**Product**
A manual pallet stacker: a hand-pushed truck that picks up one pallet and raises it by muscle power.

**Who needs it, and why**
- Small warehouses and workshops that load shelves a few times a day and have no driver or charging point.

**Load and pallet**
- 1,000 kg, centred 600 mm from the heel of the forks, at every height, without yielding or tipping.
- Euro pallet, 1,200 x 800 mm, entered from the 800 mm end. Two openings, each 227.5 mm wide and 100 mm high, open to the floor, with a 145 mm block between them.
- Sets pallets on shelves up to 1,400 mm high.

**Size and mass**
- Lowered, it passes doorways 2,000 mm high.
- Width at most 850 mm when travelling straight; length at most 1,850 mm when parked.
- Mass at most 230 kg.

**Operation**
- Lifts by hand or by foot. At rated load: at most 400 N by hand, 800 N by foot.
- Each full stroke raises the load at least 15 mm, either way.
- Won't lift 1,250 kg.
- The load stays up when the operator lets go.
- Lowering is controlled from the lifting handle, at 0.15 m/s at most.
- It can be braked while lifting.
- The operator sees the forks, and hands and fingers are kept out of the lifting gear.

**Environment and duty**
- Indoors, on level concrete with joints; ground clearance at least 15 mm.
- 20 full lifts a day, with no greasing of pivots.

**Making**
- 2,000 a year.
- The maker is a steel fabricator with a machine shop. Welding jigs are available; there is no tooling for castings or forgings.

The designer's answer:

**What the pallet and the shelf demand**

The pallet's underside hangs 100 mm below the fork tops. To clear a 1,400 mm shelf by 100 mm, the fork tops must reach 1,600 mm. To enter a 100 mm opening they start at 90 mm, so the travel is 1,510 mm.

The forks are 170 mm wide and 550 mm over both. That leaves 32.5 mm to the centre block and 25 mm to the outer blocks, or 20 mm where 5 mm doublers stiffen the heels.

**Legs under the forks**

A counterweight truck would need over 1,000 kg of ballast 600 mm behind its front wheels. Legs outside an 800 mm pallet leave 25 mm for each leg within the 850 mm width. So the legs go into the pallet's openings, and the forks are inverted channels that nest over them.

The front wheels pivot 785 mm ahead of the fork heel, 185 mm beyond the load's centre. With the castor axles 417 mm behind the heel, the front carries 1,000 x 1,017 / 1,202 = 846 kg, or 4.15 kN a leg. At the mast, 855 mm behind the pivot, that is 3.55 kN m. A 100 x 50 x 5 tube has a section modulus of about 21 cm³, so it sees 169 MPa, and about 183 MPa with the truck's own weight. S355 yields at 355 MPa.

One roller a leg would carry about 460 of its 500 kg and drop into floor joints. Two 80 mm rollers on a rocking pair of plates halve the load and bridge the joint.

**A mast that takes the tipping moment**

The chain pulls 664 mm behind the load's centre. The carriage's guide rollers are 245 mm apart in height, so each takes 9,810 x 664 / 245 / 2 = 13.3 kN, about 13.8 kN with the carriage's weight. Their double-row bearings are rated 21 kN static.

The roller presses 18.7 mm from the web of the track. If 70 mm of track shares the load, a 10 mm flange sees about 220 MPa and an 8 mm flange about 345 MPa. I take a 100 x 42 x 10 channel and accept its mass.

At the foot, 3.7 kN m over 90 mm between flange centres puts about 41 kN under the front flange, which stands over the leg's thin top. A 25 mm diaphragm carries it to the leg's side walls. On a 15 mm plate the seats there would see about 354 MPa, which is yield; on this one they see 354 x 15 / 25 = 212 MPa, without help from their welds. The diaphragm's slot cuts the leg's top 10 mm where the leg bends most, so the leg's 183 MPa holds only if the diaphragm is welded in through the full wall. That weld has to be worked out before release.

**Forks**

Each fork takes 4,905 N x 600 mm = 2.94 kN m at its heel. A plain 5 mm channel would see about 305 MPa, too close to yield for an uneven load. Two 5 x 55 mm ribs inside bring it to about 170 MPa. Ribs of 10 mm would bring it to 120 MPa, but weigh 6 kg more.

The fork beam is the same 60 x 40 x 5 tube as the carriage beam. Half a fork's moment, 1.47 kN m, twists it to 1,470,000 / (2 x 55 x 35 x 5) = 76 MPa. A solid 50 x 40 bar would see about 83 MPa and weigh 5 kg more.

**Half the stroke, twice the force**

A ram that lifts the carriage directly needs 1,510 mm of stroke, so its rod would end above 3.2 m. A hand winch can't be worked by foot. I use a hydraulic ram with 755 mm of stroke and a leaf chain over a sheave on its rod, which doubles the travel.

With 80 kg allowed for the carriage, which weighs about 68, the chain pulls 10.6 kN and the ram pushes 21.2 kN. The chain holds 75.6 kN, 7.1 times its pull. A 40 mm bore gives 21,200 / 1,257 = 16.9 MPa, or 169 bar; I allow 179 bar while lifting. Counted as a column free at the top, 867 mm long, the 32 mm rod would buckle at about 35 kN, and 35 / 21.2 = 1.65 is about half the usual margin for a cylinder's rod. So the uprights guide the sheave head: an acetal bar on top of it slides in both tracks, above the carriage's upper rollers, which end up beside the head. Counted as pinned at the gland and at the bar, 993 mm apart, the rod buckles at about 106 kN, 5 times its load. A 25 mm rod would buckle at about 40 kN, 1.9 times.

**A pump for arm and foot**

The plunger is 20 mm in diameter and the tiller moves it 40 mm. Each stroke lifts the forks 2 x 40.15 x 20² / 40² = 20 mm, so full height takes about 75 strokes. The oil and return spring press back with about 6,060 N. Through a 35 mm crank and a 745 mm tiller that is 285 N, and the parking spring makes it about 300 N. A 25 mm plunger would need 450 N; a 16 mm one would lift only 13 mm.

The pedal has a 25 mm crank and a 218 mm reach: 6,050 x 25 / 218 = 694 N. Its tread lifts only 9.4 mm. Reaching 15 mm in the same swing would take about 1,100 N, more than most operators weigh, so the pedal must swing from 22° above level to 50° below, with a 30 mm crank and a 260 mm reach: 34 mm of plunger, 17 mm of lift and 6,170 x 30 / 260 = 712 N. It needs a short pin at each side, as one right across would hit the spring cap.

**Holding and letting down**

Load and spring press a poppet on its seat between strokes. A lever in the tiller's loop has three positions: lift, neutral and lower. Through a pull rod and a chain that passes through the tiller's pivot pin, it pushes a release pin. The pin opens the inlet ball first, so the pump idles, and then the poppet. A brake valve limits the return to 4.5 l/min, which is 0.12 m/s at the forks. A relief valve opens at 195 bar.

**How the pieces are made**

- Uprights, legs and beams are sawn from stock sections. Most plates are laser-cut, and forks are then bent on a press brake, with inside radii larger than the sheet's thickness.
- Frame, carriage and tiller are MIG welded in jigs, then powder coated. Closed beams get vent holes.
- Without castings, the valve block is bright flat bar, milled and cross-drilled. Its passages meet on their axes, except at the relief valve, and its plugs seat on spot faces.
- The cylinder is honed tube with a lead-in for the piston seal. The pump barrel is reamed after welding, and its bore is relieved next to the weld.
- Guide rollers, pump rollers and the sheave are turned, hardened and ground.
- The head's guide bar is milled from 20 mm acetal plate, 1 mm narrower than the track.

Bought: load rollers, castors (one with a brake), leaf chain, bearings, seals, plugs, brake valve, composite bushes, wire mesh and fasteners.

**Assembly from the wheels up**

1. Weld and coat the frame; fit the rocking rollers and castors.
2. Build the hydraulic unit. A press holds the pump spring down until the pedal's pin is in.
3. Bolt the unit to the base beam and clamp it to the cross member with a U-bolt.
4. Slide the carriage in from above; the top beam sits behind the tracks to allow this.
5. Fit the sheave head and its guide bar, and tighten the bar's screws with the ram down, where it finds its place in the tracks. Then fit the chain, and set the fork height with the anchor's nuts.
6. Fit the guard and the tiller, with a foot on the pedal to hold the plunger down.

**Check against the brief**

- Rated load: to be tested with a proof load. By hand sums the highest bending stress is about 220 MPa, in the track, and the diaphragm's seats see 212 MPa without help from their welds. The load's centre is 185 mm inside the front pivots. The rollers stand only 190 mm either side of the middle, so a raised load is for level floors. A tilt test must prove it at full height.
- Pallet entry: met, 10 mm clear in height.
- Shelf: 100 mm clear before the load bends forks, mast and legs; the sag at the tips is to be tested. The legs run in under the shelf, so the floor there must be free.
- Doorway: met, 1,960 of 2,000 mm.
- Width and length: met, 756 of 850 mm and 1,672 of 1,850 mm.
- Mass: not shown yet. It is 227 kg as drawn, 3 under the limit of 230, without oil, weld metal and paint. The thick mast channel is the largest part of it. With 10 mm fork ribs and a solid fork beam it would be 238 kg; the thinner ribs save 6 and the tube 5. The clear guards and the wider pedal swing may use up what is left, so all these have to be added up before release, and the first truck must be weighed.
- Hand and foot force: met by calculation, about 300 and 694 N, or 712 N with the wider pedal swing, where 400 and 800 N are allowed.
- Lift per stroke, at least 15 mm: met by hand, 20 mm; missed by foot, 9.4 mm, until the pedal gets its wider swing.
- Overload: 1,080 x 195 / 179 = 1,177 kg on the chain, a load of about 1,100 kg, below the 1,250 kg that it mustn't lift. Met by calculation; each valve is set under test.
- Load stays up: to be tested for leakage.
- Lowering: controlled from the tiller, 0.12 m/s against at most 0.15, met by the valve's rating.
- Braking: one castor has a foot brake; its hold against a pull on the tiller is to be tested.
- View and guarding: the mesh leaves a view and stops a hand from the operator's side above the pump. It ends 13 mm under the top beam; two wires fewer would leave 45 mm, enough for a hand. But its 12 mm slots pass a finger, the chain runs 29 mm behind it, and the side toward the forks is open. Guarding is missed. Clear sheet, closed under the top beam and round the pump but for slots for tiller and pedal, must replace the mesh; toward the forks, the carriage needs a clear screen and the sheave a cover. A test finger must then reach no moving part of the lifting gear.
- Ground clearance, at least 15 mm: met, 20 mm under the rocker plates and 25 mm under the legs.
- Duty: tiller, pedal, release and control levers, guide rollers and sheave run on composite bushes or sealed bearings and need no grease. The rocker plates and the pull rod's pin still turn steel on steel, and the leaf chain needs oil, so this is missed in part. The rocker plates need composite bushes; will the buyer accept oiling the chain and the pull rod's pin? Life over about 1,500 strokes a day is to be tested.
- Making: no piece needs tooling for castings or forgings, but the grip needs a mould and an outside moulder. Whether the shop can build 2,000 a year is open; the welding and machining hours per truck have to be worked out.

Other trade-offs:
- The balls that take side thrust slide on the mast's webs and will mark them under a load well off centre. The life test must include such a load; if the marks deepen, acetal pads must replace the balls.
- The valve seats are cut in the welded block, and the grip is moulded on the tiller, so neither can be replaced alone.

**Chain within reach, pedal swing too small**

The model below has neither the wider pedal swing, the clear guards nor the rocker plates' bushes yet. For the pedal, its stops and its path under the tiller have to be worked out. For the bushes it is their seat in a 6 mm plate and the play that the rocking pair needs. For the guards it is their fixings, the slots round the pump and the room for a sheave cover, as the chain passes only 5 mm behind the carriage. Finger guards, the diaphragm's weld, the sum of the masses and the tests of tilt, proof load, leakage and brake hold up the truck's release. So does the rest, unless the buyer, who has yet to answer, lets it follow.

design.py (build123d, millimetres) builds the pieces and their assembly, and ends with product, the parts list, where each made piece names the folder of its shop programs. Its other words: bodies: what moves as one, the first standing still; joins: how the copies of a body hold; joints: a tree, each at 0 in the pose drawn; stops: copies that meet at the end of a range; loops: pins that close a linkage; couples: gears, screws, belts and cables; followers: pushed along until they touch; rolls: how it runs on the floor; springs: their two ends; cables: drawn only; order: each copy with the way it comes from, and how far; show: about six seconds of the product at work; along: threaded on before the wire is fixed; carries: the load of its use; yearly: how many are made in a year; spec: the ratings, loads, sizes and flows of such a product. Part 1 of 3:

FILE: design.py
"""Manual hydraulic pallet stacker, 1,000 kg, forks at their full height of 1,600 mm.

x = 0 is the front of the face plate and the forks point to -x. Of each pair, copy 1 is on the -y side.
"""
from math import asin, atan, cos, degrees, pi, radians, sin, sqrt, tan

from build123d import *


# Legs and base
CLEARANCE, DECK = 25, 75  # underside and top of the legs
LEG_W, LEG_H, LEG_WALL, LEG_Y, LEG_X = 100, DECK - CLEARANCE, 5, 190, -630
LEG_CAP_T, DIAPHRAGM_T, DIAPHRAGM_H, VENT = 12, 25, 40, 6  # cap and diaphragm lie under the flanges of the upright, and are dressed flush
LEG_NOTCH_W, LEG_NOTCH_H = DIAPHRAGM_T + 0.5, 2 * LEG_WALL  # the diaphragm drops in from above and stands on the side walls
NOSE_X, NOSE_T, NOSE_R = -910, 10, 12
BASE_W, BASE_WALL, REAR_BEAM_W, BEAM_WALL = 120, 8, 30, 3
BOLT_HOLE = 11  # for M10
HEEL_L, HEEL_H, HEEL_T = 30, 100, 6
BOGIE_X, BOGIE_Z, TANDEM = -785, 45, 100
LOAD_ROLLER_D, LOAD_ROLLER_W, LOAD_ROLLER_HUB = 80, 60, 66.5
AXLE_D, ROCKER_T, ROCKER_H, ROCKER_Y = 20, 6, 40, LOAD_ROLLER_HUB / 2 + 0.25  # the axle takes 6204 bearings

# Mast
MAST_X, MAST_Y, MAST_TOP = 122, 225, 1960
MAST_D, MAST_FLANGE, MAST_WALL = 100, 42, 10  # parallel-flanged mast channel with a track of 80 +-0.5; its R5 roots are drawn square
MAST_REAR, MAST_INNER = MAST_X + MAST_D / 2, MAST_Y - MAST_FLANGE
DIAPHRAGM_X, BASE_REAR = MAST_REAR - MAST_D + MAST_WALL / 2, MAST_REAR + 8
LEG_L = BASE_REAR - LEG_CAP_T - LEG_X
BASE_X, BASE_L = BASE_REAR - BASE_W / 2, 2 * LEG_Y - LEG_W
TOP_W, TOP_H, TOP_PLATE_T = 50, 60, 8
CROSS_Z, CROSS_H, CROSS_FLANGE, CROSS_WALL, CROSS_Y, CROSS_NOTCH = 770, 90, 45, 8, MAST_INNER + 12, 16
CROSS_RIB_Y = 18  # a rib at each side of the chain's anchor
HANDLE_D, HANDLE_WALL, HANDLE_R, HANDLE_Z = 25, 2, 65, 968
HANDLE_PATH = [(0, 0), (225, 0), (155, 346), (0, 346)]
GUARD_X, GUARD_Z, GUARD_ROWS, GUARD_PITCH, GUARD_BAY, WIRE_D = 226, 92, 113, 16, 82, 4
GUARD_OPEN_ROWS = 25  # opening for the pump
LUG_L, LUG_H, LUG_T, LUG_HOLE = 42, 25, 6, 27
LUG_Z = [GUARD_Z + (row + 0.5) * GUARD_PITCH for row in (18, 35, 51, 80)]
CLIP_W, CLIP_H, CLIP_T, CLIP_R, CLIP_HOLE, WASHER_T = 22, 28, 4, 4, 6.6, 1.6

# Castors
CASTOR_X, CASTOR_Y, CASTOR_H, CASTOR_D, CASTOR_W, TRAIL, SPLAY = 372, 308, 185, 145, 40, 45, 25
CASTOR_PLATE, CASTOR_HOLES, CASTOR_PLATE_T = (115, 100), (85, 72), 5
CASTOR_AXLE, BRAKE_PIVOT = (TRAIL, 0, CASTOR_D / 2 - CASTOR_H), (92, 0, -38)
ARM_T, ARM_FRONT, ARM_REAR, ARM_OUT = 10, 82, 462, 378
GUSSET_L, GUSSET_H, GUSSET_T = 255, 130, 8

# Carriage, heights from the top of the forks
FORK_TOP, FORK_LOW = 1600, 90
FORK_L, FORK_W, FORK_H, FORK_T, FORK_R = 1150, 170, 60, 5, 7.5  # 550 over both forks, for a Euro pallet
TIP_L, TIP_H, TIP_ROOT_H, TIP_ANGLE, TIP_R, TAPER_L = 115, 22, 48, 16, 15, 160
TIP_SLOPE, FORK_FLAT = tan(radians(TIP_ANGLE)), FORK_W / 2 - FORK_T - FORK_R
TIP_Y = FORK_W / 2 - TIP_L * TIP_SLOPE
TIP_INNER, TIP_SETBACK = TIP_Y - FORK_T / cos(radians(TIP_ANGLE)), (TIP_R + FORK_T) * tan(radians(45 - TIP_ANGLE / 2))
TIP_LEG = (TIP_L - FORK_T * sin(radians(TIP_ANGLE))) / cos(radians(TIP_ANGLE))
TONGUE = [(FORK_T, TIP_INNER + FORK_T * TIP_SLOPE, TIP_R), ((FORK_FLAT - TIP_INNER) / TIP_SLOPE, FORK_FLAT), (TIP_L, FORK_FLAT)]
RIB_L, RIB_H, RIB_T = 700, FORK_H - FORK_T, 5
DOUBLER_L, DOUBLER_H, DOUBLER_T = 158, 48, 5
FACE_H, FACE_T, FACE_Y = 195, 10, LEG_Y + FORK_W / 2 + DOUBLER_T
HOOP_H, HOOP_W, HOOP_T, HOOP_R, BAR_Y, BAR_T = 465, 50, 8, 22, 97, 6
CARRIAGE_BEAM_H, CARRIAGE_BEAM_WALL, FORK_BEAM_H = 60, 5, 60  # both beams are the same tube
ROLLER_PLATE_Y, ROLLER_PLATE_T, ROLLER_PLATE_R, ROLLER_Z = 160, 15, 35, (35, 280)
GUIDE_ROLLER_D, GUIDE_BEARING_Y = 79, 197
STAGGER = (MAST_D - GUIDE_ROLLER_D) / 2 - MAST_WALL - 0.05  # each roller lies at the flange that it loads, so the forks stand level
ROLLER_PLACES = list(zip((STAGGER, -STAGGER), ROLLER_Z))
STUB_SEAT, STUB_COLLAR_D = GUIDE_BEARING_Y - ROLLER_PLATE_Y, 38
THRUST_BALL_D, THRUST_LIP_D, THRUST_LIP_T, THRUST_Y = 10, 9.5, 0.6, MAST_Y - MAST_WALL - 0.2  # side play of 0.2

# Seats for 3206 and SL04 5006 bearings and DIN 471 and DIN 472 circlips
BEARING_D, BEARING_W, SHEAVE_BEARING_W, BORE_GROOVE_W, SHOULDER = 30, 23.8, 34, 2.15, 3
SLIP, TIGHT = 0.02, 0.015  # the standing ring slips on, the turning ring is pressed in
HUBS = {  # the bearing's outside and width, the circlip's groove, and the hub's ends from the middle of the bearing
    "guide": (62, BEARING_W, 65, (-19, 14)), "sheave": (55, SHEAVE_BEARING_W, 58, (-21.5, 19.5))}
SHAFT_GROOVE = {16: (15.2, 1.1), 25: (23.9, 1.3), 30: (28.6, 1.6)}
PIN_D, PIN_PLAY, PIN_END, END_PLAY, PRESS = 16, 0.06, 2.2, 0.4, 0.05
ROCKER_EYE = PIN_D + 0.5
STUB_L = STUB_SEAT + BEARING_W / 2 + SHAFT_GROOVE[BEARING_D][1] + PIN_END
STUB_THREAD, STUB_CLEAR_D = (22, 46), 13

# Ram, inside sizes
RAM_X, STROKE = 125, (FORK_TOP - FORK_LOW) / 2
BORE, CYLINDER_D, ROD_D, TANK_D, TANK_WALL, TANK_TOP = 40, 50, 32, 76, 3, 925
BLOCK_FRONT, BLOCK_REAR, BLOCK_W, BLOCK_H = 82, 270, 90, 45
BLOCK_TOP, SOCKET_DEPTH, BLOCK_BOLTS = DECK + BLOCK_H, 2, (RAM_X - 25, RAM_X + 25)
TANK_Z, CYLINDER_Z = BLOCK_TOP - SOCKET_DEPTH, BLOCK_TOP - 2 * SOCKET_DEPTH
PISTON_L, PISTON_SEAL_D, PISTON_GROOVE, STUD_D, STUD_L = 36, 30, (18, 26), 16, 22  # the land runs in oil, and keeps the seal above the cylinder's weld
GLAND_Z = CYLINDER_Z + STROKE + PISTON_L  # the gland's floor, which stops the piston
GLAND_THREAD, GLAND_SKIRT_D, GLAND_SKIRT, GLAND_RELIEF, GLAND_NECK = 48, 58, 17, 4, 5
GLAND_SEAT, GLAND_FLANGE_T, GLAND_H, TANK_SEAT_D, TANK_SEAT_L = TANK_TOP - GLAND_Z, 5, 36, 71, 16
GLAND_BOSS_D, GLAND_AF, GLAND_GROOVE, RING_DEPTH = 55, 50, (10, 14), 2.4
WIPER_OD, WIPER_H, PUMP_WIPER_OD, ROD_BUSH_OD, ROD_BUSH_L = 40, 5, 26, 36, 30
CYLINDER_L, CYLINDER_THREAD_L, LEAD_IN, BLEED_D = GLAND_Z - 1 - CYLINDER_Z, 18, 3, 3
FILLER_Z, FILLER_D, FILLER_H, FILLER_NECK = 870, 22, 12, 16
U_BOLT_D, U_BOLT_Z, U_BOLT_L, U_BOLT_THREAD = 8, 743, 94, 25
U_BOLT_R, CROSS_BACK = (TANK_D + U_BOLT_D) / 2, RAM_X + TANK_D / 2 + CROSS_FLANGE

# Head and leaf chain LH1234
SHEAVE_Z, SHEAVE_D, SHEAVE_GROOVE_W = 1810, 120, 29
PITCH, LINK_H, LINK_T, WRAP_LINKS, REAR_LINKS, FRONT_LINKS = 19.05, 18, 3.25, 10, 49, 8
INNER_PLATES, OUTER_PLATES = [[k * (LINK_T + 0.1) for k in lacing] for lacing in ((-2, 0, 2), (-3, -1, 1, 3))]
CHAIN_R = PITCH / 2 / sin(radians(90 / WRAP_LINKS))
SHEAVE_TREAD_D, LINK_COUNT = round(2 * CHAIN_R - LINK_H - 0.6, 1), REAR_LINKS + WRAP_LINKS + FRONT_LINKS
ANCHOR_Z, CHAIN_END_Z = SHEAVE_Z - REAR_LINKS * PITCH, SHEAVE_Z - FRONT_LINKS * PITCH
ANCHOR_D, ANCHOR_AF, ANCHOR_HEAD, ANCHOR_SLOT, ANCHOR_FLOOR, ANCHOR_L = 30, 24, (-20, 9.5), 3.6, -12, 100
ANCHOR_CUTS = INNER_PLATES + [side * (ANCHOR_AF + ANCHOR_SLOT) / 2 for side in (-1, 1)]  # three slots and two flats
ANCHOR_THREAD, ANCHOR_HOLE_D, SPANNER_HOLE_D, ANCHOR_HOLE_Y = 12, 13, 26, CROSS_BACK - RAM_X - CHAIN_R
CHAIN_PIN_D, EYE_D, CHAIN_LUG_W, CHAIN_LUG_FOOT, CLEVIS_HOLE = 8, 8.1, 25, -50, 26.5
HEAD_W, HEAD_GAP, HEAD_T, HEAD_ENDS = 60, 45, 8, (-102, 84)  # from the sheave's axis
HEAD_SOCKET_H, HEAD_SOCKET_DEPTH, SPACER_L = 36, 26, (HEAD_GAP - SHEAVE_BEARING_W) / 2 - 0.3
HEAD_Z = SHEAVE_Z + HEAD_ENDS[0]
HEAD_BRIDGE_H, HEAD_BOLTS = 40, (-18, 18)
HEAD_GUIDE_W, HEAD_GUIDE_L, HEAD_GUIDE_T, HEAD_GUIDE_R = MAST_D - 2 * MAST_WALL - 1, 2 * (MAST_Y - MAST_WALL - 1), 20, 6  # runs in both tracks
HEAD_GUIDE_Z = SHEAVE_Z + HEAD_ENDS[1] - HEAD_T + HEAD_BRIDGE_H  # above the carriage's upper rollers
ROD_L, ROD_THREAD_L = HEAD_Z + HEAD_SOCKET_DEPTH - GLAND_Z, STUD_L + 4

# Valves, which lie along y
VALVE_Z, VALVE_X, RELIEF_X, GALLERY_D, TANK_Y, LOAD_Y = 103, 200, 170, 10.5, 24, -16
TANK_PORT_X, PORT_D, PUMP_PORT_D = RAM_X + 21, 5, 8  # the tank port lies outside the cylinder's weld
SPEED_VALVE_X, SPEED_VALVE_BORE, SPOT_DEPTH = RAM_X + 13, 3, 1
INLET_Y, INLET_D, INLET_BALL_D, CHAMBER_D = 13, 4.5, 6, 7
POPPET_Y, POPPET_ROOM_D, POPPET_STEM_D, POPPET_HEAD_D = -9, 14.5, 5, 9
POPPET_COLLAR, POPPET_TAIL = (7, 11), 19.5  # from its seat
METER_D, METER_L = (6.97, 6.9), 2  # the poppet's nose tapers in the seat's bore, so the forks gather speed over its lift
RELIEF_Y, RELIEF_D, RELIEF_BALL_D, RELIEF_ROOM_D, RELIEF_SCREW_Y, RELIEF_SCREW_L = 8, 3.2, 8, 10.2, 58, 25
RELIEF_Z = VALVE_Z - 3  # the oil in the tank gallery passes over its spring
INLET_BALL_Y = INLET_Y - sqrt(INLET_BALL_D**2 - INLET_D**2) / 2
RELIEF_BALL_Y = RELIEF_Y + sqrt(RELIEF_BALL_D**2 - RELIEF_D**2) / 2
PIN_GAP, BALL_GAP, POPPET_LIFT = 2.6, 1.4, 3  # the pin opens the inlet ball first, then the poppet
POPPET_STEM = INLET_BALL_Y - INLET_BALL_D / 2 - BALL_GAP - POPPET_Y
RELEASE_PIN_D, RELEASE_NOSE_D, RELEASE_HEAD_Y, RELEASE_HEAD_T, RELEASE_GROOVE, RELEASE_MOUTH_D = 8, 3, 65, 3, (24, 26.1), 9
RELEASE_TIP_Y = INLET_BALL_Y + INLET_BALL_D / 2 + PIN_GAP
RELEASE_Y, RELEASE_Z, RELEASE_T, RELEASE_ARM, RELEASE_SWING, RELEASE_BUSH_OD = 62, BLOCK_TOP + 12, 12, (12, 24), 12.4, 10
PORT_THREAD_L, SEAL_T, EYE_BOLT_L = 16, 1.5, 30
PLUG_L, PLUG_NECK, PLUG_RECESS, PLUG_COLLARS = 12, 3, 1.2, {12: 17, 16: 22}  # the plugs of the pressure ports, ISO 9974-4
PLUG_RINGS = {12: (14.4, 9.8), 16: (18.9, 13.8)}  # outside and inside of their profile rings, DIN 3869

# Pedal; its roller and pad lie on one line from its pivot
PEDAL_X, PEDAL_Z, PEDAL_REACH, PEDAL_DROOP, PEDAL_SWING = 212, 290, 218, 2, 50
PEDAL_D, PEDAL_R, PEDAL_ROOT, PEDAL_SIDE, PEDAL_END, SLEEVE_D, SLEEVE_BORE, SLEEVE_L = 20, 30, 100, 68, -90, 30, 19.5, 120
PEDAL_CRANK, PEDAL_ROLLER_D, PEDAL_ROLLER_W, PEDAL_BUSH_OD, PEDAL_STUD_D, PEDAL_STUD_SEAT = 25, 24, 10, 16, 14, 12
PEDAL_Y, PEDAL_STOP_R, PEDAL_STOP_ANGLE, PEDAL_STUD_GRIP = 25.5, 40, 210, PEDAL_ROLLER_W + 0.5
PEDAL_STROKE = PEDAL_CRANK * (sin(radians(PEDAL_DROOP + PEDAL_SWING)) - sin(radians(PEDAL_DROOP)))
PEDAL_PATH = [(PEDAL_ROOT, -PEDAL_Y - 12), (PEDAL_ROOT, PEDAL_SIDE), (PEDAL_REACH, PEDAL_SIDE), (PEDAL_REACH, PEDAL_END)]

# Pump
PIVOT_X, PIVOT_Z, CRANK, SWING, PUMP_ROLLER_D = VALVE_X, 345, 35, 70, 28
PUMP_X, PUMP_STROKE = PIVOT_X + 33, 2 * CRANK * sin(radians(SWING / 2))
PLUNGER_TOP = PIVOT_Z + PUMP_STROKE / 2 - PUMP_ROLLER_D / 2
PLUNGER_D, PLUNGER_L, PLUNGER_STUD_D, PLUNGER_STUD_L = 20, 100, 12, 16
BARREL_D, BARREL_L, BARREL_FOOT_D, BARREL_FOOT_T, BARREL_RELIEF_D, BARREL_RELIEF_L = 32, 103, 46, 12, 22, 16
BARREL_GROOVE, BARREL_GROOVE_D, BACK_UP_T = (88, 93.5), 25, 1.4
CAP_Z = PEDAL_Z - PEDAL_CRANK * sin(radians(PEDAL_DROOP)) - PEDAL_ROLLER_D / 2
CAP_D, CAP_T, CAP_SPIGOT_D, CAP_FOOT, CAP_HEAD_D, CAP_HEAD_L = BARREL_FOOT_D, 8, 35, -13, 24, PLUNGER_TOP - CAP_Z
CAP_THREAD_L, PUMP_SPRING_Z = PLUNGER_STUD_L + 3, TANK_Z + BARREL_FOOT_T
RELIEF_SPRING_Y, POPPET_SPRING_Y, INLET_SPRING_Y = RELIEF_BALL_Y + 2.5, POPPET_Y - POPPET_COLLAR[1], POPPET_Y + 4
SPRINGS = {  # wire, outside, active coils, fitted length, free length
    "pump": (5, BARREL_FOOT_D, 12, CAP_Z - CAP_T - PUMP_SPRING_Z, 176),  # also lifts the pedal
    "relief": (1.7, 9.6, 7, RELIEF_SCREW_Y - RELIEF_SCREW_L - RELIEF_SPRING_Y, 25.2),  # opens at 195 bar
    "inlet": (0.3, 4.6, 10, INLET_BALL_Y - 2.25 - INLET_SPRING_Y, 17),
    "poppet": (1, 11, 4, POPPET_SPRING_Y + BLOCK_W / 2 - SPOT_DEPTH - PLUG_L, 15.5),
    "release": (1.1, 12, 6, RELEASE_HEAD_Y - BLOCK_W / 2, 28)}

# Tiller, heights along its stem from the pivot
LEAN, STEM_X, STEM_W, STEM_D, STEM_WALL, STEM_FOOT, STEM_TOP = 19, 6, 50, 30, 2, 85, 745
LOOP_D, LOOP_WALL, LOOP_R, GRIP_D, GRIP_L = 20, 2, 45, 26, 88
LOOP_HALF = [(STEM_W / 2 + 2.7, -206), (182, -163), (195, 0)]
LEVER_Y, LEVER_Z, LEVER_T, LEVER_ROOT = 3, STEM_TOP - 47, 5, 18
LEVER_PIN_D, LEVER_BUSH_D, CONTROL_BUSH_OD = 6, 12, 8
LIFT, NEUTRAL, LEVER_SWING = 0, 22, 45  # the control lever's three positions; the last one lowers, and springs back
GATE_R = LEVER_T / 2 + 0.5
GATE_H = 2 * (LEVER_Y + STEM_W / 2) * tan(radians(LEVER_SWING / 2)) + LEVER_ROOT / cos(radians(LEVER_SWING / 2)) + 2 * (GATE_R - sqrt(GATE_R**2 - LEVER_T**2 / 4))
CAM_R, CAM_FLANK, DETENT_D, DETENT_L, DETENT_BALL_D, DETENT_STROKE = 17, 45, 12, 22, 8, 2.5
PULL_ARM, PULL_PIN_D, PULL_PIN_L, PULL_W, PULL_T, PULL_L, PULL_END = 17.5, 4, 24, 10, 3, 630, 6
FOOT_T, FOOT_HOLE, PULL_X = 3, 11, -(LEVER_T + PULL_T) / 2 - 0.5
PULL_STROKE = 2 * PULL_ARM * sin(radians(LEVER_SWING / 2))
PULL_Y, PULL_Z = LEVER_Y - PULL_ARM * cos(radians(LEVER_SWING / 2)), LEVER_Z - PULL_STROKE / 2

# Pivot of the tiller
PIVOT_D, PIVOT_BUSH_OD, BUSH_FLANGE_T, ROLLER_BUSH_OD, CHEEK_T = 25, 28, 1.5, 18, 10
PIVOT_LUG_Y, PIVOT_LUG_T, PIVOT_EYE_R, DIMPLE_D, DIMPLE_DEPTH = STEM_W / 2 + CHEEK_T + BUSH_FLANGE_T + 0.5, 12, 24, 6.2, 1
PIVOT_W, ROLLER_PIN_L = 2 * (PIVOT_LUG_Y + PIVOT_LUG_T), 122
STOP_D, STOP_R, STOP_REACH, STOP_ANGLE = 16, 38, 42, 118
CHAIN_HOLE, CHAIN_MOUTH, CHAIN_SLANT = 11, 18, 35  # the release chain runs straight through the pin at half swing
COIL_WIRE, COIL_R, COIL_TURNS, COIL_PITCH, COIL_LEG, COIL_PRELOAD = 5.5, 17, 10, 5.7, 34, 50  # 7.5 N m keep the tiller parked
COIL_Y, COIL_ROOM, COIL_WASHER_T = PIVOT_W / 2 + 5, 70, 4  # on the -y side
COIL_START, COIL_END = [angle + side * (degrees(asin((COIL_R + (d + COIL_WIRE) / 2) / r)) - 90) for angle, side, d, r in ((SWING / 2, -1, PIN_D, CRANK), (STOP_ANGLE, 1, STOP_D, STOP_R))]
COIL_ANGLE = 360 * COIL_TURNS + COIL_END - COIL_START
COIL_L = COIL_PITCH * COIL_ANGLE / 360

# Lengths of pins between their circlips
GRIPS = {name: width + 2 * END_PLAY for name, width in dict(
    bogie=LEG_W, sheave=HEAD_GAP + 2 * HEAD_T, tiller=PIVOT_W + COIL_ROOM, pedal=PIVOT_W, roller=STEM_W + 2 * CHEEK_T).items()}

UP, CUT = (Align.CENTER, Align.CENTER, Align.MIN), Mode.SUBTRACT


def polar(radius, angle, aside=0):
    return tuple(Vector(radius, aside).rotate(Axis.Z, angle))[:2]


def outline(*corners):
    """A polygon in the open sketch; a third number rounds that corner."""
    Polygon(*[corner[:2] for corner in corners], align=None)
    for x, y, radius in [corner for corner in corners if len(corner) == 3]:
        fillet(vertices().sort_by_distance((x, y, 0))[0], radius)


def mirrored(half):
    return half + [(-x, y) for x, y in half[::-1]]


def both_sides(half):
    return half + [(x, -y, *radius) for x, y, *radius in half[::-1]]


def holes(d, *places):
    with Locations(*places):
        Circle(d / 2, mode=CUT)


def disc(d, start, end, mode=Mode.ADD):
    """A round step on the z axis of the open part."""
    with Locations((0, 0, min(start, end))):
        Cylinder(d / 2, abs(end - start), align=UP, mode=mode)


def bore(d, at, way, depth, point=0):
    """A hole from a place along a direction; point is the drill's angle, 0 for a flat floor."""
    with Locations(Plane(at, z_dir=way)):
        disc(d, 0, depth, CUT)
        if point:
            with Locations((0, 0, depth)):
                Cone(d / 2, 0, d / 2 / tan(radians(point / 2)), align=UP, mode=CUT)


def rim(d, z):
    """The open part's round edge of this diameter at this height."""
    return edges().filter_by(GeomType.CIRCLE).filter_by(lambda e: abs(2 * e.radius - d) < 0.01 and abs(e.arc_center.Z - z) < 0.01)


def flat(length, width, thickness):
    with BuildPart() as part:
        Box(length, width, thickness, align=UP)
    return part.part


def tube(d, inside, length):
    with BuildPart() as part:
        disc(d, 0, length)
        disc(inside, 0, length, CUT)
    return part.part


def box_tube(w, h, wall, length):
    with BuildPart() as part:
        with BuildSketch():
            RectangleRounded(w, h, 2 * wall)
            RectangleRounded(w - 2 * wall, h - 2 * wall, wall, mode=CUT)
        extrude(amount=length)
    return part.part


def channel(w, h, wall, length):
    with BuildPart() as part:
        with BuildSketch():
            Rectangle(w, h, align=(Align.CENTER, Align.MIN))
            with Locations((0, wall)):
                Rectangle(w - 2 * wall, h, align=(Align.CENTER, Align.MIN), mode=CUT)
        extrude(amount=length)
    return part.part

def bent(corners, radius, d, inside=0):
    """Rod or tube, bent in the xy plane."""
    with BuildPart() as part:
        with BuildLine() as path:
            FilletPolyline(*corners, radius=radius)
        with BuildSketch(Plane(corners[0], z_dir=Vector(corners[1]) - Vector(corners[0]))):
            Circle(d / 2)
            if inside:
                Circle(inside / 2, mode=CUT)
        sweep(path=path.wire())
    return part.part


def grooved_pin(d, grip, play=PIN_PLAY, length=0):
    """A pin with a circlip groove at each end of its grip."""
    root, width = SHAFT_GROOVE[d]
    end = length / 2 or grip / 2 + width + PIN_END
    with BuildPart() as part:
        disc(d - play, -grip / 2, grip / 2)
        disc(root, -end, end)
        for side in (-1, 1):
            disc(d - play, side * (grip / 2 + width), side * end)
            chamfer(rim(d - play, side * end), 0.5)
    return part.part


def bearing_seat(hub):
    """Bore, shoulder and circlip groove for a bearing in the open part."""
    d, width, groove, ends = HUBS[hub]
    disc(d - 2 * SHOULDER, *ends, CUT)
    disc(d - TIGHT, ends[0], width / 2, CUT)
    disc(groove, -width / 2 - BORE_GROOVE_W, -width / 2, CUT)
    chamfer(rim(d - TIGHT, ends[0]), 0.5)


def chain_eye(slots):
    """Slots for the chain's end link and the hole for its pin, in the open part."""
    with Locations(*[(0, y, ANCHOR_FLOOR) for y in slots]):
        Box(2 * ANCHOR_D, ANCHOR_SLOT, ANCHOR_D, align=UP, mode=CUT)
    bore(EYE_D, (0, -ANCHOR_D / 2, 0), (0, 1, 0), ANCHOR_D)


# Frame

def make_upright():
    return channel(MAST_D, MAST_FLANGE, MAST_WALL, MAST_TOP - DECK)


def make_leg():
    with BuildPart() as part:
        add(box_tube(LEG_H, LEG_W, LEG_WALL, LEG_L))
        with Locations((-LEG_H / 2, 0, DIAPHRAGM_X - LEG_X)):
            Box(2 * LEG_NOTCH_H, LEG_W, LEG_NOTCH_W, mode=CUT)
    return part.part


def make_leg_cap():
    with BuildPart() as part:
        with BuildSketch():
            RectangleRounded(LEG_H, LEG_W, 2 * LEG_WALL)
        extrude(amount=LEG_CAP_T)
    return part.part


def make_leg_diaphragm():
    """The origin is on the top of the leg."""
    y, inside = LEG_W / 2, LEG_W / 2 - LEG_WALL - 2
    with BuildPart() as part:
        with BuildSketch():
            outline(*both_sides([(0, y, LEG_NOTCH_H - 1), (LEG_NOTCH_H, y), (LEG_NOTCH_H, inside), (DIAPHRAGM_H, inside, 5)])[::-1])
        extrude(amount=DIAPHRAGM_T)
    return part.part


def make_nose():
    length, y, inner = LEG_X - NOSE_X, LEG_W / 2, LEG_W / 2 - NOSE_T
    with BuildPart() as part:
        with BuildSketch():
            outline(*both_sides([(0, y, NOSE_R + NOSE_T), (length, y), (length, inner), (NOSE_T, inner, NOSE_R)])[::-1])
        extrude(amount=LEG_H)
        bore(PIN_D, (BOGIE_X - NOSE_X, -y, BOGIE_Z - CLEARANCE), (0, 1, 0), LEG_W)
    return part.part


def make_nose_plate():
    return flat(LEG_H, LEG_W - 2 * NOSE_T, NOSE_T)


def make_base_beam():
    with BuildPart() as part:
        add(channel(BASE_W, LEG_H, BASE_WALL, BASE_L))
        for x in BLOCK_BOLTS:
            bore(BOLT_HOLE, (x - BASE_X, 0, BASE_L / 2), (0, 1, 0), BASE_WALL)
    return part.part


def make_rear_beam():
    return box_tube(REAR_BEAM_W, LEG_H, BEAM_WALL, 2 * LEG_Y)


def make_heel_gusset():
    with BuildPart() as part:
        with BuildSketch():
            outline((0, 0), (HEEL_L, 0), (HEEL_L, 8), (6, HEEL_H), (0, HEEL_H))
        extrude(amount=HEEL_T)
    return part.part


def make_cross_member():
    with BuildPart() as part:
        add(channel(CROSS_H, CROSS_FLANGE, CROSS_WALL, 2 * CROSS_Y).moved(Pos(0, 0, -CROSS_Y)))
        for side in (-1, 1):
            with Locations((0, CROSS_BACK - MAST_REAR, side * CROSS_Y)):  # notch round the upright
                Box(CROSS_H, CROSS_FLANGE, 2 * CROSS_NOTCH, align=(Align.CENTER, Align.MIN, Align.CENTER), mode=CUT)
            bore(U_BOLT_D + 1, (U_BOLT_Z - CROSS_Z, 0, side * U_BOLT_R), (0, 1, 0), CROSS_WALL)
        bore(ANCHOR_HOLE_D, (CROSS_H / 2, ANCHOR_HOLE_Y, 0), (-1, 0, 0), CROSS_WALL)
        bore(SPANNER_HOLE_D, (-CROSS_H / 2, ANCHOR_HOLE_Y, 0), (1, 0, 0), CROSS_WALL)  # a socket reaches the anchor's nuts from below
    return part.part


def make_cross_end():
    return flat(CROSS_BACK - CROSS_WALL - MAST_REAR, CROSS_H - 2 * CROSS_WALL, CROSS_WALL)


def make_top_beam():
    with BuildPart() as part:
        add(box_tube(TOP_W, TOP_H, BEAM_WALL, 2 * MAST_Y))
        bore(VENT, (0, -TOP_H / 2, MAST_Y), (0, 1, 0), BEAM_WALL)
    return part.part


def make_top_plate():
    return flat(MAST_D + TOP_W, TOP_H, TOP_PLATE_T)


def make_castor_arm():
    with BuildPart() as part:
        with BuildSketch():
            outline((ARM_FRONT, MAST_Y), (ARM_FRONT, MAST_Y + 10, 5), (CASTOR_X + 15, ARM_OUT, 60), (ARM_REAR, ARM_OUT, 30),
                    (ARM_REAR, CASTOR_Y - 20, 30), (250, LEG_Y, 30), (MAST_REAR, LEG_Y), (MAST_REAR, MAST_Y))
            with Locations(Location((CASTOR_X, CASTOR_Y, 0), SPLAY)), GridLocations(*CASTOR_HOLES, 2, 2):
                Circle(BOLT_HOLE / 2, mode=CUT)
        extrude(amount=ARM_T)
    return part.part


def make_castor_gusset():
    with BuildPart() as part:
        with BuildSketch():
            outline((0, 0), (GUSSET_L, 0), (GUSSET_L, 5), (0, GUSSET_H))
        extrude(amount=GUSSET_T)
    return part.part


def make_push_handle():
    return bent(HANDLE_PATH, HANDLE_R, HANDLE_D, HANDLE_D - 2 * HANDLE_WALL)


def make_guard_lug():
    with BuildPart() as part:
        with BuildSketch():
            RectangleRounded(LUG_L, LUG_H, LUG_T / 2, align=(Align.MIN, Align.CENTER))
            holes(6, (LUG_HOLE, 0))  # M6
        extrude(amount=LUG_T)
    return part.part


def make_guard_clip():
    with BuildPart() as part:
        with BuildSketch():
            RectangleRounded(CLIP_W, CLIP_H, CLIP_R)
            holes(CLIP_HOLE, (0, 0))
        extrude(amount=CLIP_T)
    return part.part


def make_rocker():
    with BuildPart() as part:
        with BuildSketch():
            SlotCenterToCenter(TANDEM, ROCKER_H)
            holes(PIN_D, (-TANDEM / 2, 0), (TANDEM / 2, 0))
            holes(ROCKER_EYE, (0, BOGIE_Z - LOAD_ROLLER_D / 2))  # the pair of rollers rocks with the floor
        extrude(amount=ROCKER_T)
    return part.part


def make_roller_axle():
    end = ROCKER_Y + ROCKER_T
    with BuildPart() as part:
        disc(PIN_D + PRESS, -end, end)  # pressed into the rockers
        chamfer(part.edges().filter_by(GeomType.CIRCLE), 0.5)
        disc(AXLE_D - SLIP, -ROCKER_Y, ROCKER_Y)
    return part.part


def make_bogie_pin():
    return grooved_pin(PIN_D, GRIPS["bogie"])


# Carriage

def make_fork():
    """The origin is the top of the tip."""
    with BuildPart() as part:
        with BuildSketch(Plane.YZ.offset(TIP_L)):
            y, r = FORK_W / 2, FORK_R + FORK_T
            outline((-y, -FORK_H), (-y, 0, r), (y, 0, r), (y, -FORK_H), (y - FORK_T, -FORK_H),
                    (y - FORK_T, -FORK_T, FORK_R), (FORK_T - y, -FORK_T, FORK_R), (FORK_T - y, -FORK_H))
        extrude(amount=FORK_L + HOOP_W - TIP_L)
        with BuildSketch(Plane.XZ):  # the flanges rise toward the tip
            outline((TIP_L, -TIP_ROOT_H), (TIP_L, -FORK_H), (TAPER_L, -FORK_H))
        extrude(amount=FORK_W, both=True, mode=CUT)
        with BuildSketch():  # tongue that fills the tip's rim
            outline(*both_sides(TONGUE))
        extrude(amount=-FORK_T)
    return part.part


def make_fork_tip():
    x, y = polar(TIP_LEG, TIP_ANGLE)
    with BuildPart() as part:
        with BuildSketch():
            with BuildLine():
                FilletPolyline((x, TIP_Y + y), (0, TIP_Y), (0, -TIP_Y), (x, -TIP_Y - y), radius=TIP_R + FORK_T)
                offset(amount=FORK_T, side=Side.LEFT)
            make_face()
        extrude(amount=-TIP_ROOT_H)
        for side in (-1, 1):
            with BuildSketch(Plane((0, side * TIP_Y), polar(1, side * TIP_ANGLE), polar(1, side * TIP_ANGLE - 90))):
                outline((-TIP_Y, -TIP_H), (TIP_SETBACK, -TIP_H), (TIP_LEG, -TIP_ROOT_H), (-TIP_Y, -TIP_ROOT_H))
            extrude(amount=TIP_Y + 5, both=True, mode=CUT)
    return part.part


def make_fork_rib():
    return flat(RIB_H, RIB_T, RIB_L)


def make_fork_doubler():
    with BuildPart() as part:
        with BuildSketch():
            outline((-DOUBLER_L, 0), (HOOP_W, 0), (HOOP_W, DOUBLER_H), (45 - DOUBLER_L, DOUBLER_H, 15), (-DOUBLER_L, 15, 10))
        extrude(amount=DOUBLER_T)
    return part.part


def make_face_plate():
    with BuildPart() as part:
        with BuildSketch():
            Rectangle(2 * FACE_Y, FACE_H, align=(Align.CENTER, Align.MIN))
            Rectangle(2 * LEG_Y - FORK_W, FORK_H, align=(Align.CENTER, Align.MAX))  # between the forks
        extrude(amount=FACE_T)
    return part.part


def make_backrest_hoop():
    y = FACE_Y + HOOP_T
    with BuildPart() as part:
        with BuildSketch(Plane.YZ):
            outline((-y, -FORK_H), (-y, HOOP_H, HOOP_R + HOOP_T), (y, HOOP_H, HOOP_R + HOOP_T), (y, -FORK_H), (FACE_Y, -FORK_H),
                    (FACE_Y, HOOP_H - HOOP_T, HOOP_R), (-FACE_Y, HOOP_H - HOOP_T, HOOP_R), (-FACE_Y, -FORK_H))
        extrude(amount=HOOP_W)
    return part.part


def make_backrest_bar():
    return flat(HOOP_W, BAR_T, HOOP_H - HOOP_T - FACE_H)


def make_fork_beam():
    return make_carriage_beam()


def make_carriage_beam():
    with BuildPart() as part:
        add(box_tube(HOOP_W - FACE_T, CARRIAGE_BEAM_H, CARRIAGE_BEAM_WALL, 2 * FACE_Y))
        bore(VENT, (0, -CARRIAGE_BEAM_H / 2, FACE_Y), (0, 1, 0), CARRIAGE_BEAM_WALL)
    return part.part


def make_roller_plate():
    front, r, top = HOOP_W - MAST_X, ROLLER_PLATE_R, ROLLER_Z[1] + ROLLER_PLATE_R
    face, low, high = FACE_T - MAST_X, FORK_BEAM_H, FACE_H - CARRIAGE_BEAM_H - 0.5
    with BuildPart() as part:
        with BuildSketch():
            outline((front, 0), (r, 0, r), (r, top, r), (-r - 5, top, r), (front, FACE_H), (front, high),
                    (face + 6, high), (face, high - 6), (face, low + 6), (face + 6, low), (front, low))  # the tongue between the beams braces the face plate
            holes(BEARING_D + 0.3, *ROLLER_PLACES)
        extrude(amount=ROLLER_PLATE_T)
    return part.part


def make_stub_axle():
    d, root = BEARING_D - SLIP, SHAFT_GROOVE[BEARING_D][0]
    with BuildPart() as part:
        disc(d, 0, STUB_SEAT + BEARING_W / 2)
        disc(STUB_COLLAR_D, ROLLER_PLATE_T, STUB_SEAT - BEARING_W / 2)
        disc(root, STUB_SEAT, STUB_L)
        disc(d, STUB_L - PIN_END, STUB_L)
        chamfer(rim(d, 0) + rim(d, STUB_L), 0.5)
        disc(THRUST_LIP_D, 0, STUB_L, CUT)  # the lip keeps the ball in
        bore(THRUST_BALL_D + 0.2, (0, 0, 0), (0, 0, 1), STUB_L - THRUST_LIP_T, 140)
        disc(12, *STUB_THREAD, CUT)  # M12 for the thrust screw
        disc(STUB_CLEAR_D, 0, STUB_THREAD[0], CUT)
    return part.part


def make_guide_roller():
    with BuildPart() as part:
        disc(GUIDE_ROLLER_D, *HUBS["guide"][-1])
        chamfer(part.edges().filter_by(GeomType.CIRCLE), 1.5)
        bearing_seat("guide")
    return part.part


def make_chain_lug():
    """The origin is on the chain's end pin."""
    with BuildPart() as part:
        with Locations((HOOP_W - RAM_X + CHAIN_R, 0, CHAIN_LUG_FOOT)):
            Box(CHAIN_LUG_W, CHAIN_LUG_W, ANCHOR_HEAD[1] - CHAIN_LUG_FOOT, align=(Align.MIN, Align.CENTER, Align.MIN))
        chain_eye(INNER_PLATES)
    return part.part


# Head and chain

def make_head_socket():
    with BuildPart() as part:
        Box(HEAD_W, HEAD_GAP, HEAD_SOCKET_H, align=UP)
        disc(ROD_D + 0.5, 0, HEAD_SOCKET_DEPTH, CUT)
        bore(8, (0, 0, HEAD_SOCKET_DEPTH / 2), (1, 0, 0), HEAD_W / 2)  # M8 set screw
    return part.part


def make_head_cheek():
    with BuildPart() as part:
        with BuildSketch():
            x, low, high = HEAD_W / 2, HEAD_ENDS[0] + 10, HEAD_ENDS[1]
            outline((-x, low, 4), (x, low, 4), (x, high, 4), (-x, high, 4))
            holes(BEARING_D, (0, 0))
        extrude(amount=HEAD_T)
    return part.part


def make_head_bridge():
    """It keeps the chain on the sheave and carries the head's guide."""
    with BuildPart() as part:
        Box(HEAD_W, HEAD_GAP, HEAD_BRIDGE_H, align=UP)
        for x in HEAD_BOLTS:
            bore(8, (x, 0, HEAD_BRIDGE_H), (0, 0, -1), 18)  # M8
    return part.part


def make_head_guide():
    """It slides in the tracks of both uprights and keeps the rod from buckling."""
    with BuildPart() as part:
        with BuildSketch():
            RectangleRounded(HEAD_GUIDE_W, HEAD_GUIDE_L, HEAD_GUIDE_R)
            holes(9, *[(RAM_X - MAST_X + x, 0) for x in HEAD_BOLTS])
        extrude(amount=HEAD_GUIDE_T)
    return part.part


def make_sheave():
    ends = HUBS["sheave"][-1]
    with BuildPart() as part:
        disc(SHEAVE_TREAD_D, *ends)
        for z, side in zip(ends, (-1, 1)):
            disc(SHEAVE_D, z, side * SHEAVE_GROOVE_W / 2)
            chamfer(rim(SHEAVE_D, z), 1)
        bearing_seat("sheave")
    return part.part


def make_sheave_shaft():
    return grooved_pin(BEARING_D, GRIPS["sheave"], play=SLIP)


def make_sheave_spacer():
    return tube(STUB_COLLAR_D, BEARING_D + 0.5, SPACER_L)


def make_chain_anchor():
    """The origin is on the chain's end pin."""
    with BuildPart() as part:
        disc(ANCHOR_D, *ANCHOR_HEAD)
        disc(ANCHOR_THREAD, -ANCHOR_L, 0)  # M12
        chamfer(rim(ANCHOR_THREAD, -ANCHOR_L) + rim(ANCHOR_D, ANCHOR_HEAD[1]), 1)
        chain_eye(ANCHOR_CUTS)
    return part.part


# Ram, pump and valves

SIDE, REAMED = BLOCK_W / 2, None

BLOCK_HOLES = {  # mouth, direction, then each diameter with its depth and drill point; the seats are coined and lapped after welding
    "pump gallery": ((BLOCK_REAR, 0, VALVE_Z), (-1, 0, 0), [(GALLERY_D, BLOCK_REAR - RELIEF_X + 4, 140)]),
    "tank gallery": ((BLOCK_FRONT, TANK_Y, VALVE_Z), (1, 0, 0), [(GALLERY_D, VALVE_X - BLOCK_FRONT + 5, 140)]),
    "load gallery": ((BLOCK_FRONT, LOAD_Y, VALVE_Z), (1, 0, 0), [(POPPET_ROOM_D, SPEED_VALVE_X - BLOCK_FRONT, 0)]),
    "speed valve": ((SPEED_VALVE_X, LOAD_Y, VALVE_Z), (1, 0, 0), [(GALLERY_D, VALVE_X - SPEED_VALVE_X, 140)]),
    "main valve": ((VALVE_X, -SIDE, VALVE_Z), (0, 1, 0), [(POPPET_ROOM_D, SIDE + POPPET_Y, 0), (CHAMBER_D - 0.2, SIDE + INLET_Y, 0), (CHAMBER_D, SIDE, REAMED)]),
    "release pin": ((VALVE_X, SIDE, VALVE_Z), (0, -1, 0), [(RELEASE_PIN_D - 0.2, SIDE - TANK_Y + 1, 140), (RELEASE_PIN_D, SIDE - TANK_Y, REAMED),
                                                          (INLET_D - 0.2, SIDE - INLET_Y + 3, 140), (INLET_D, SIDE - INLET_Y + 2, REAMED)]),
    "relief valve": ((RELIEF_X, SIDE, RELIEF_Z), (0, -1, 0), [(RELIEF_ROOM_D, SIDE - RELIEF_Y, 0), (RELIEF_D, SIDE - 2.5, 140)]),
    "pump port": ((PUMP_X, 0, TANK_Z), (0, 0, -1), [(PUMP_PORT_D, TANK_Z - VALVE_Z, 140)]),
    "tank port": ((TANK_PORT_X, TANK_Y, TANK_Z), (0, 0, -1), [(PORT_D, TANK_Z - VALVE_Z, 140)]),
    "ram port": ((RAM_X, LOAD_Y, CYLINDER_Z), (0, 0, -1), [(PORT_D, CYLINDER_Z - VALVE_Z, 140)]),
    "front bolt": ((BLOCK_BOLTS[0], 0, DECK), (0, 0, 1), [(8.5, 20, 140)]),
    "rear bolt": ((BLOCK_BOLTS[1], 0, DECK), (0, 0, 1), [(8.5, 20, 140)])}
BLOCK_THREADS = {"pump gallery": (12, 1.5), "tank gallery": (12, 1.5), "load gallery": (16, 1.5), "speed valve": (12, 1.5), "main valve": (16, 1.5),
                 "relief valve": (12, 1.75), "front bolt": (10, 1.5), "rear bolt": (10, 1.5)}
SPOT_FACES = {"pump gallery": 20, "tank gallery": 20, "relief valve": 20, "load gallery": 26, "main valve": 26}  # for the plugs' rings and the bonded seals, to ISO 9974-1

BLOCK_SOCKETS = [(RAM_X, TANK_D + 0.2, TANK_Z), (RAM_X, CYLINDER_D + 0.2, CYLINDER_Z), (PUMP_X, BARREL_FOOT_D + 0.2, TANK_Z)]


def make_valve_block():
    with BuildPart() as part:
        with Locations((BLOCK_FRONT, 0, DECK)):
            Box(BLOCK_REAR - BLOCK_FRONT, BLOCK_W, BLOCK_H, align=(Align.MIN, Align.CENTER, Align.MIN))
        for x, d, floor in BLOCK_SOCKETS:
            bore(d, (x, 0, floor), (0, 0, 1), BLOCK_TOP - floor)
        for name, (at, way, steps) in BLOCK_HOLES.items():
            for d, depth, point in steps:
                bore(d, at, way, depth, point)
            if name in BLOCK_THREADS:
                bore(BLOCK_THREADS[name][0], at, way, PORT_THREAD_L)
            if name in SPOT_FACES:
                bore(SPOT_FACES[name], at, way, SPOT_DEPTH)
        with Locations(Plane(BLOCK_HOLES["release pin"][0], z_dir=(0, -1, 0))):  # lead-in for the release pin's O-ring
            Cone(RELEASE_MOUTH_D / 2, 0, RELEASE_MOUTH_D / 2 / tan(radians(30)), align=UP, mode=CUT)
    return part.part


def make_cylinder():
    with BuildPart() as part:
        disc(CYLINDER_D, 0, CYLINDER_L - CYLINDER_THREAD_L - 4)
        disc(GLAND_THREAD, 0, CYLINDER_L)  # M48 x 1.5
        chamfer(rim(GLAND_THREAD, CYLINDER_L), 1)
        disc(BORE, 0, CYLINDER_L, CUT)
        with Locations((0, 0, CYLINDER_L - LEAD_IN)):  # lead-in for the piston seal
            Cone(BORE / 2, BORE / 2 + 1, LEAD_IN, align=UP, mode=CUT)
    return part.part


def make_reservoir():
    length = TANK_TOP - TANK_Z
    with BuildPart() as part:
        add(tube(TANK_D, TANK_D - 2 * TANK_WALL, length))
        disc(TANK_SEAT_D, length - TANK_SEAT_L, length, CUT)
        with Locations((0, 0, length - LEAD_IN)):  # lead-in for the gland's O-ring
            Cone(TANK_SEAT_D / 2, TANK_SEAT_D / 2 + 1, LEAD_IN, align=UP, mode=CUT)
        bore(FILLER_NECK, (0, 0, FILLER_Z - TANK_Z), (0, 1, 0), TANK_D / 2)
    return part.part


def make_filler_boss():
    with BuildPart() as part:
        disc(FILLER_D, 0, FILLER_H)
        disc(FILLER_NECK - 0.2, -TANK_WALL, 0)
        disc(12, -TANK_WALL, FILLER_H, CUT)  # M12 x 1.5
    return part.part


def make_gland():
    """It screws over the cylinder and closes the reservoir. The origin is on its floor."""
    spigot = TANK_SEAT_D - 0.4
    with BuildPart() as part:
        disc(GLAND_SKIRT_D, -GLAND_SKIRT, GLAND_NECK)
        disc(spigot, GLAND_NECK, GLAND_GROOVE[0])
        disc(TANK_SEAT_D - 2 * RING_DEPTH, *GLAND_GROOVE)
        disc(spigot, GLAND_GROOVE[1], GLAND_SEAT)
        disc(TANK_D, GLAND_SEAT, GLAND_SEAT + GLAND_FLANGE_T)
        disc(GLAND_BOSS_D, GLAND_SEAT, GLAND_H)
        chamfer(rim(GLAND_SKIRT_D, -GLAND_SKIRT) + rim(spigot, GLAND_NECK) + rim(GLAND_BOSS_D, GLAND_H), 1)
        disc(GLAND_THREAD, -GLAND_SKIRT, 0, CUT)  # M48 x 1.5
        disc(GLAND_THREAD + 0.5, -GLAND_RELIEF, 0, CUT)
        disc(ROD_BUSH_OD, 0, GLAND_H, CUT)
        disc(WIPER_OD, GLAND_H - WIPER_H, GLAND_H, CUT)
        bore(BLEED_D, (0, 0, -GLAND_RELIEF / 2), (1, 0, 0), GLAND_SKIRT_D / 2)  # vents the rod side into the reservoir
        with Locations(*[(side * (GLAND_AF / 2 + 5), 0, GLAND_SEAT + GLAND_FLANGE_T + 1) for side in (-1, 1)]):  # spanner flats
            Box(10, GLAND_BOSS_D, GLAND_H, align=UP, mode=CUT)
    return part.part


def make_piston():
    with BuildPart() as part:
        disc(24, 0, 2)  # foot that leaves the port open
        disc(BORE - 0.3, 2, PISTON_GROOVE[0])
        disc(PISTON_SEAL_D, *PISTON_GROOVE)
        disc(STUD_D, PISTON_GROOVE[1], PISTON_L)
        disc(STUD_D - 3, PISTON_L, PISTON_L + 4)
        disc(STUD_D, PISTON_L + 4, PISTON_L + STUD_L)  # M16
        chamfer(rim(STUD_D, PISTON_L + STUD_L) + rim(BORE - 0.3, 2) + rim(PISTON_SEAL_D, PISTON_GROOVE[1]), 1)
    return part.part


def make_piston_washer():
    return tube(BORE - 0.2, STUD_D + 0.1, PISTON_L - PISTON_GROOVE[1])  # backs the seal


def make_ram_rod():
    with BuildPart() as part:
        disc(ROD_D, 0, ROD_L)
        chamfer(rim(ROD_D, ROD_L), 1.5, 4, reference=part.faces().sort_by(Axis.Z)[-1])  # lead-in for the gland's seals
        disc(STUD_D, 0, ROD_THREAD_L, CUT)  # M16
        bore(STUD_D - 2, (0, 0, 0), (0, 0, 1), ROD_THREAD_L + 8, 140)
    return part.part


def make_u_bolt():
    with BuildPart() as part:
        with BuildLine() as path:
            leg = Line((U_BOLT_L, -U_BOLT_R), (0, -U_BOLT_R))
            bow = ThreePointArc(leg @ 1, (-U_BOLT_R, 0), (0, U_BOLT_R))
            Line(bow @ 1, (U_BOLT_L, U_BOLT_R))
        with BuildSketch(Plane(leg @ 0, z_dir=leg % 0)):
            Circle(U_BOLT_D / 2)
        sweep(path=path.wire())
    return part.part


def make_pump_barrel():
    with BuildPart() as part:
        disc(BARREL_FOOT_D, 0, BARREL_FOOT_T)
        disc(BARREL_D, 0, BARREL_L)
        disc(PLUNGER_D, 0, BARREL_L, CUT)
        disc(BARREL_RELIEF_D, 0, BARREL_RELIEF_L, CUT)  # keeps the fit away from the weld
        disc(BARREL_GROOVE_D, *BARREL_GROOVE, CUT)  # O-ring and back-up ring
        disc(PUMP_WIPER_OD, BARREL_L - WIPER_H, BARREL_L, CUT)
        chamfer(rim(BARREL_D, BARREL_L) + rim(PLUNGER_D, BARREL_L - WIPER_H), 1)
    return part.part


def make_plunger():
    end = PLUNGER_L + PLUNGER_STUD_L
    with BuildPart() as part:
        disc(PLUNGER_D - PIN_PLAY, 0, PLUNGER_L)
        disc(PLUNGER_STUD_D - 2.5, PLUNGER_L, PLUNGER_L + 3)
        disc(PLUNGER_STUD_D, PLUNGER_L + 3, end)  # M12
        chamfer(rim(PLUNGER_D - PIN_PLAY, 0), 1, 3, reference=part.faces().sort_by(Axis.Z)[0])  # lead-in for the seals
        chamfer(rim(PLUNGER_STUD_D, end), 1)
    return part.part


def make_spring_cap():
    """The tiller's roller presses on its head and the pedal's rollers on its flange; they keep it in when the tiller is off."""
    with BuildPart() as part:
        disc(CAP_D, -CAP_T, 0)
        disc(CAP_SPIGOT_D, CAP_FOOT, 0)
        disc(CAP_HEAD_D, 0, CAP_HEAD_L)
        chamfer(rim(CAP_SPIGOT_D, CAP_FOOT) + rim(CAP_HEAD_D, CAP_HEAD_L) + rim(CAP_HEAD_D, 0), 1)
        bore(PLUNGER_STUD_D, (0, 0, CAP_FOOT), (0, 0, 1), CAP_THREAD_L)  # M12
        bore(10.2, (0, 0, CAP_FOOT), (0, 0, 1), CAP_THREAD_L + 6, 140)
    return part.part


POPPET_FACE = [  # radius and height: spring seat, lead-in, metering taper, cone, head
    (POPPET_STEM_D / 2, POPPET_Y - INLET_SPRING_Y), (POPPET_STEM_D / 2, -METER_L - 1), (METER_D[1] / 2, -METER_L),
    *[(d / 2, (d - CHAMBER_D) / 2) for d in (METER_D[0], POPPET_HEAD_D)], (POPPET_HEAD_D / 2, POPPET_COLLAR[0])]


def make_poppet():
    """The origin is where the cone meets its seat."""
    with BuildPart() as part:
        with BuildSketch(Plane.XZ):
            outline((0, POPPET_FACE[0][1]), *POPPET_FACE, (0, POPPET_FACE[-1][1]))
        revolve(axis=Axis.Z)
        disc(3, -POPPET_STEM, 0)  # limits the inlet ball's lift
        disc(POPPET_ROOM_D - 0.3, *POPPET_COLLAR)
        disc(8, POPPET_COLLAR[1], POPPET_TAIL)  # guides the spring and stops on the plug
    return part.part


def make_release_pin():
    """The origin is under the head."""
    with BuildPart() as part:
        disc(13, -RELEASE_HEAD_T, 0)
        disc(RELEASE_PIN_D - 0.05, 0, RELEASE_GROOVE[0])
        disc(RELEASE_PIN_D - 2.4, *RELEASE_GROOVE)
        disc(RELEASE_PIN_D - 0.05, RELEASE_GROOVE[1], RELEASE_GROOVE[1] + 5)
        disc(INLET_D + 0.5, RELEASE_GROOVE[1], RELEASE_HEAD_Y - TANK_Y - 6)
        disc(RELEASE_NOSE_D, RELEASE_GROOVE[1], RELEASE_HEAD_Y - RELEASE_TIP_Y)
        chamfer(rim(RELEASE_PIN_D - 0.05, RELEASE_GROOVE[1] + 5), 0.5)
    return part.part
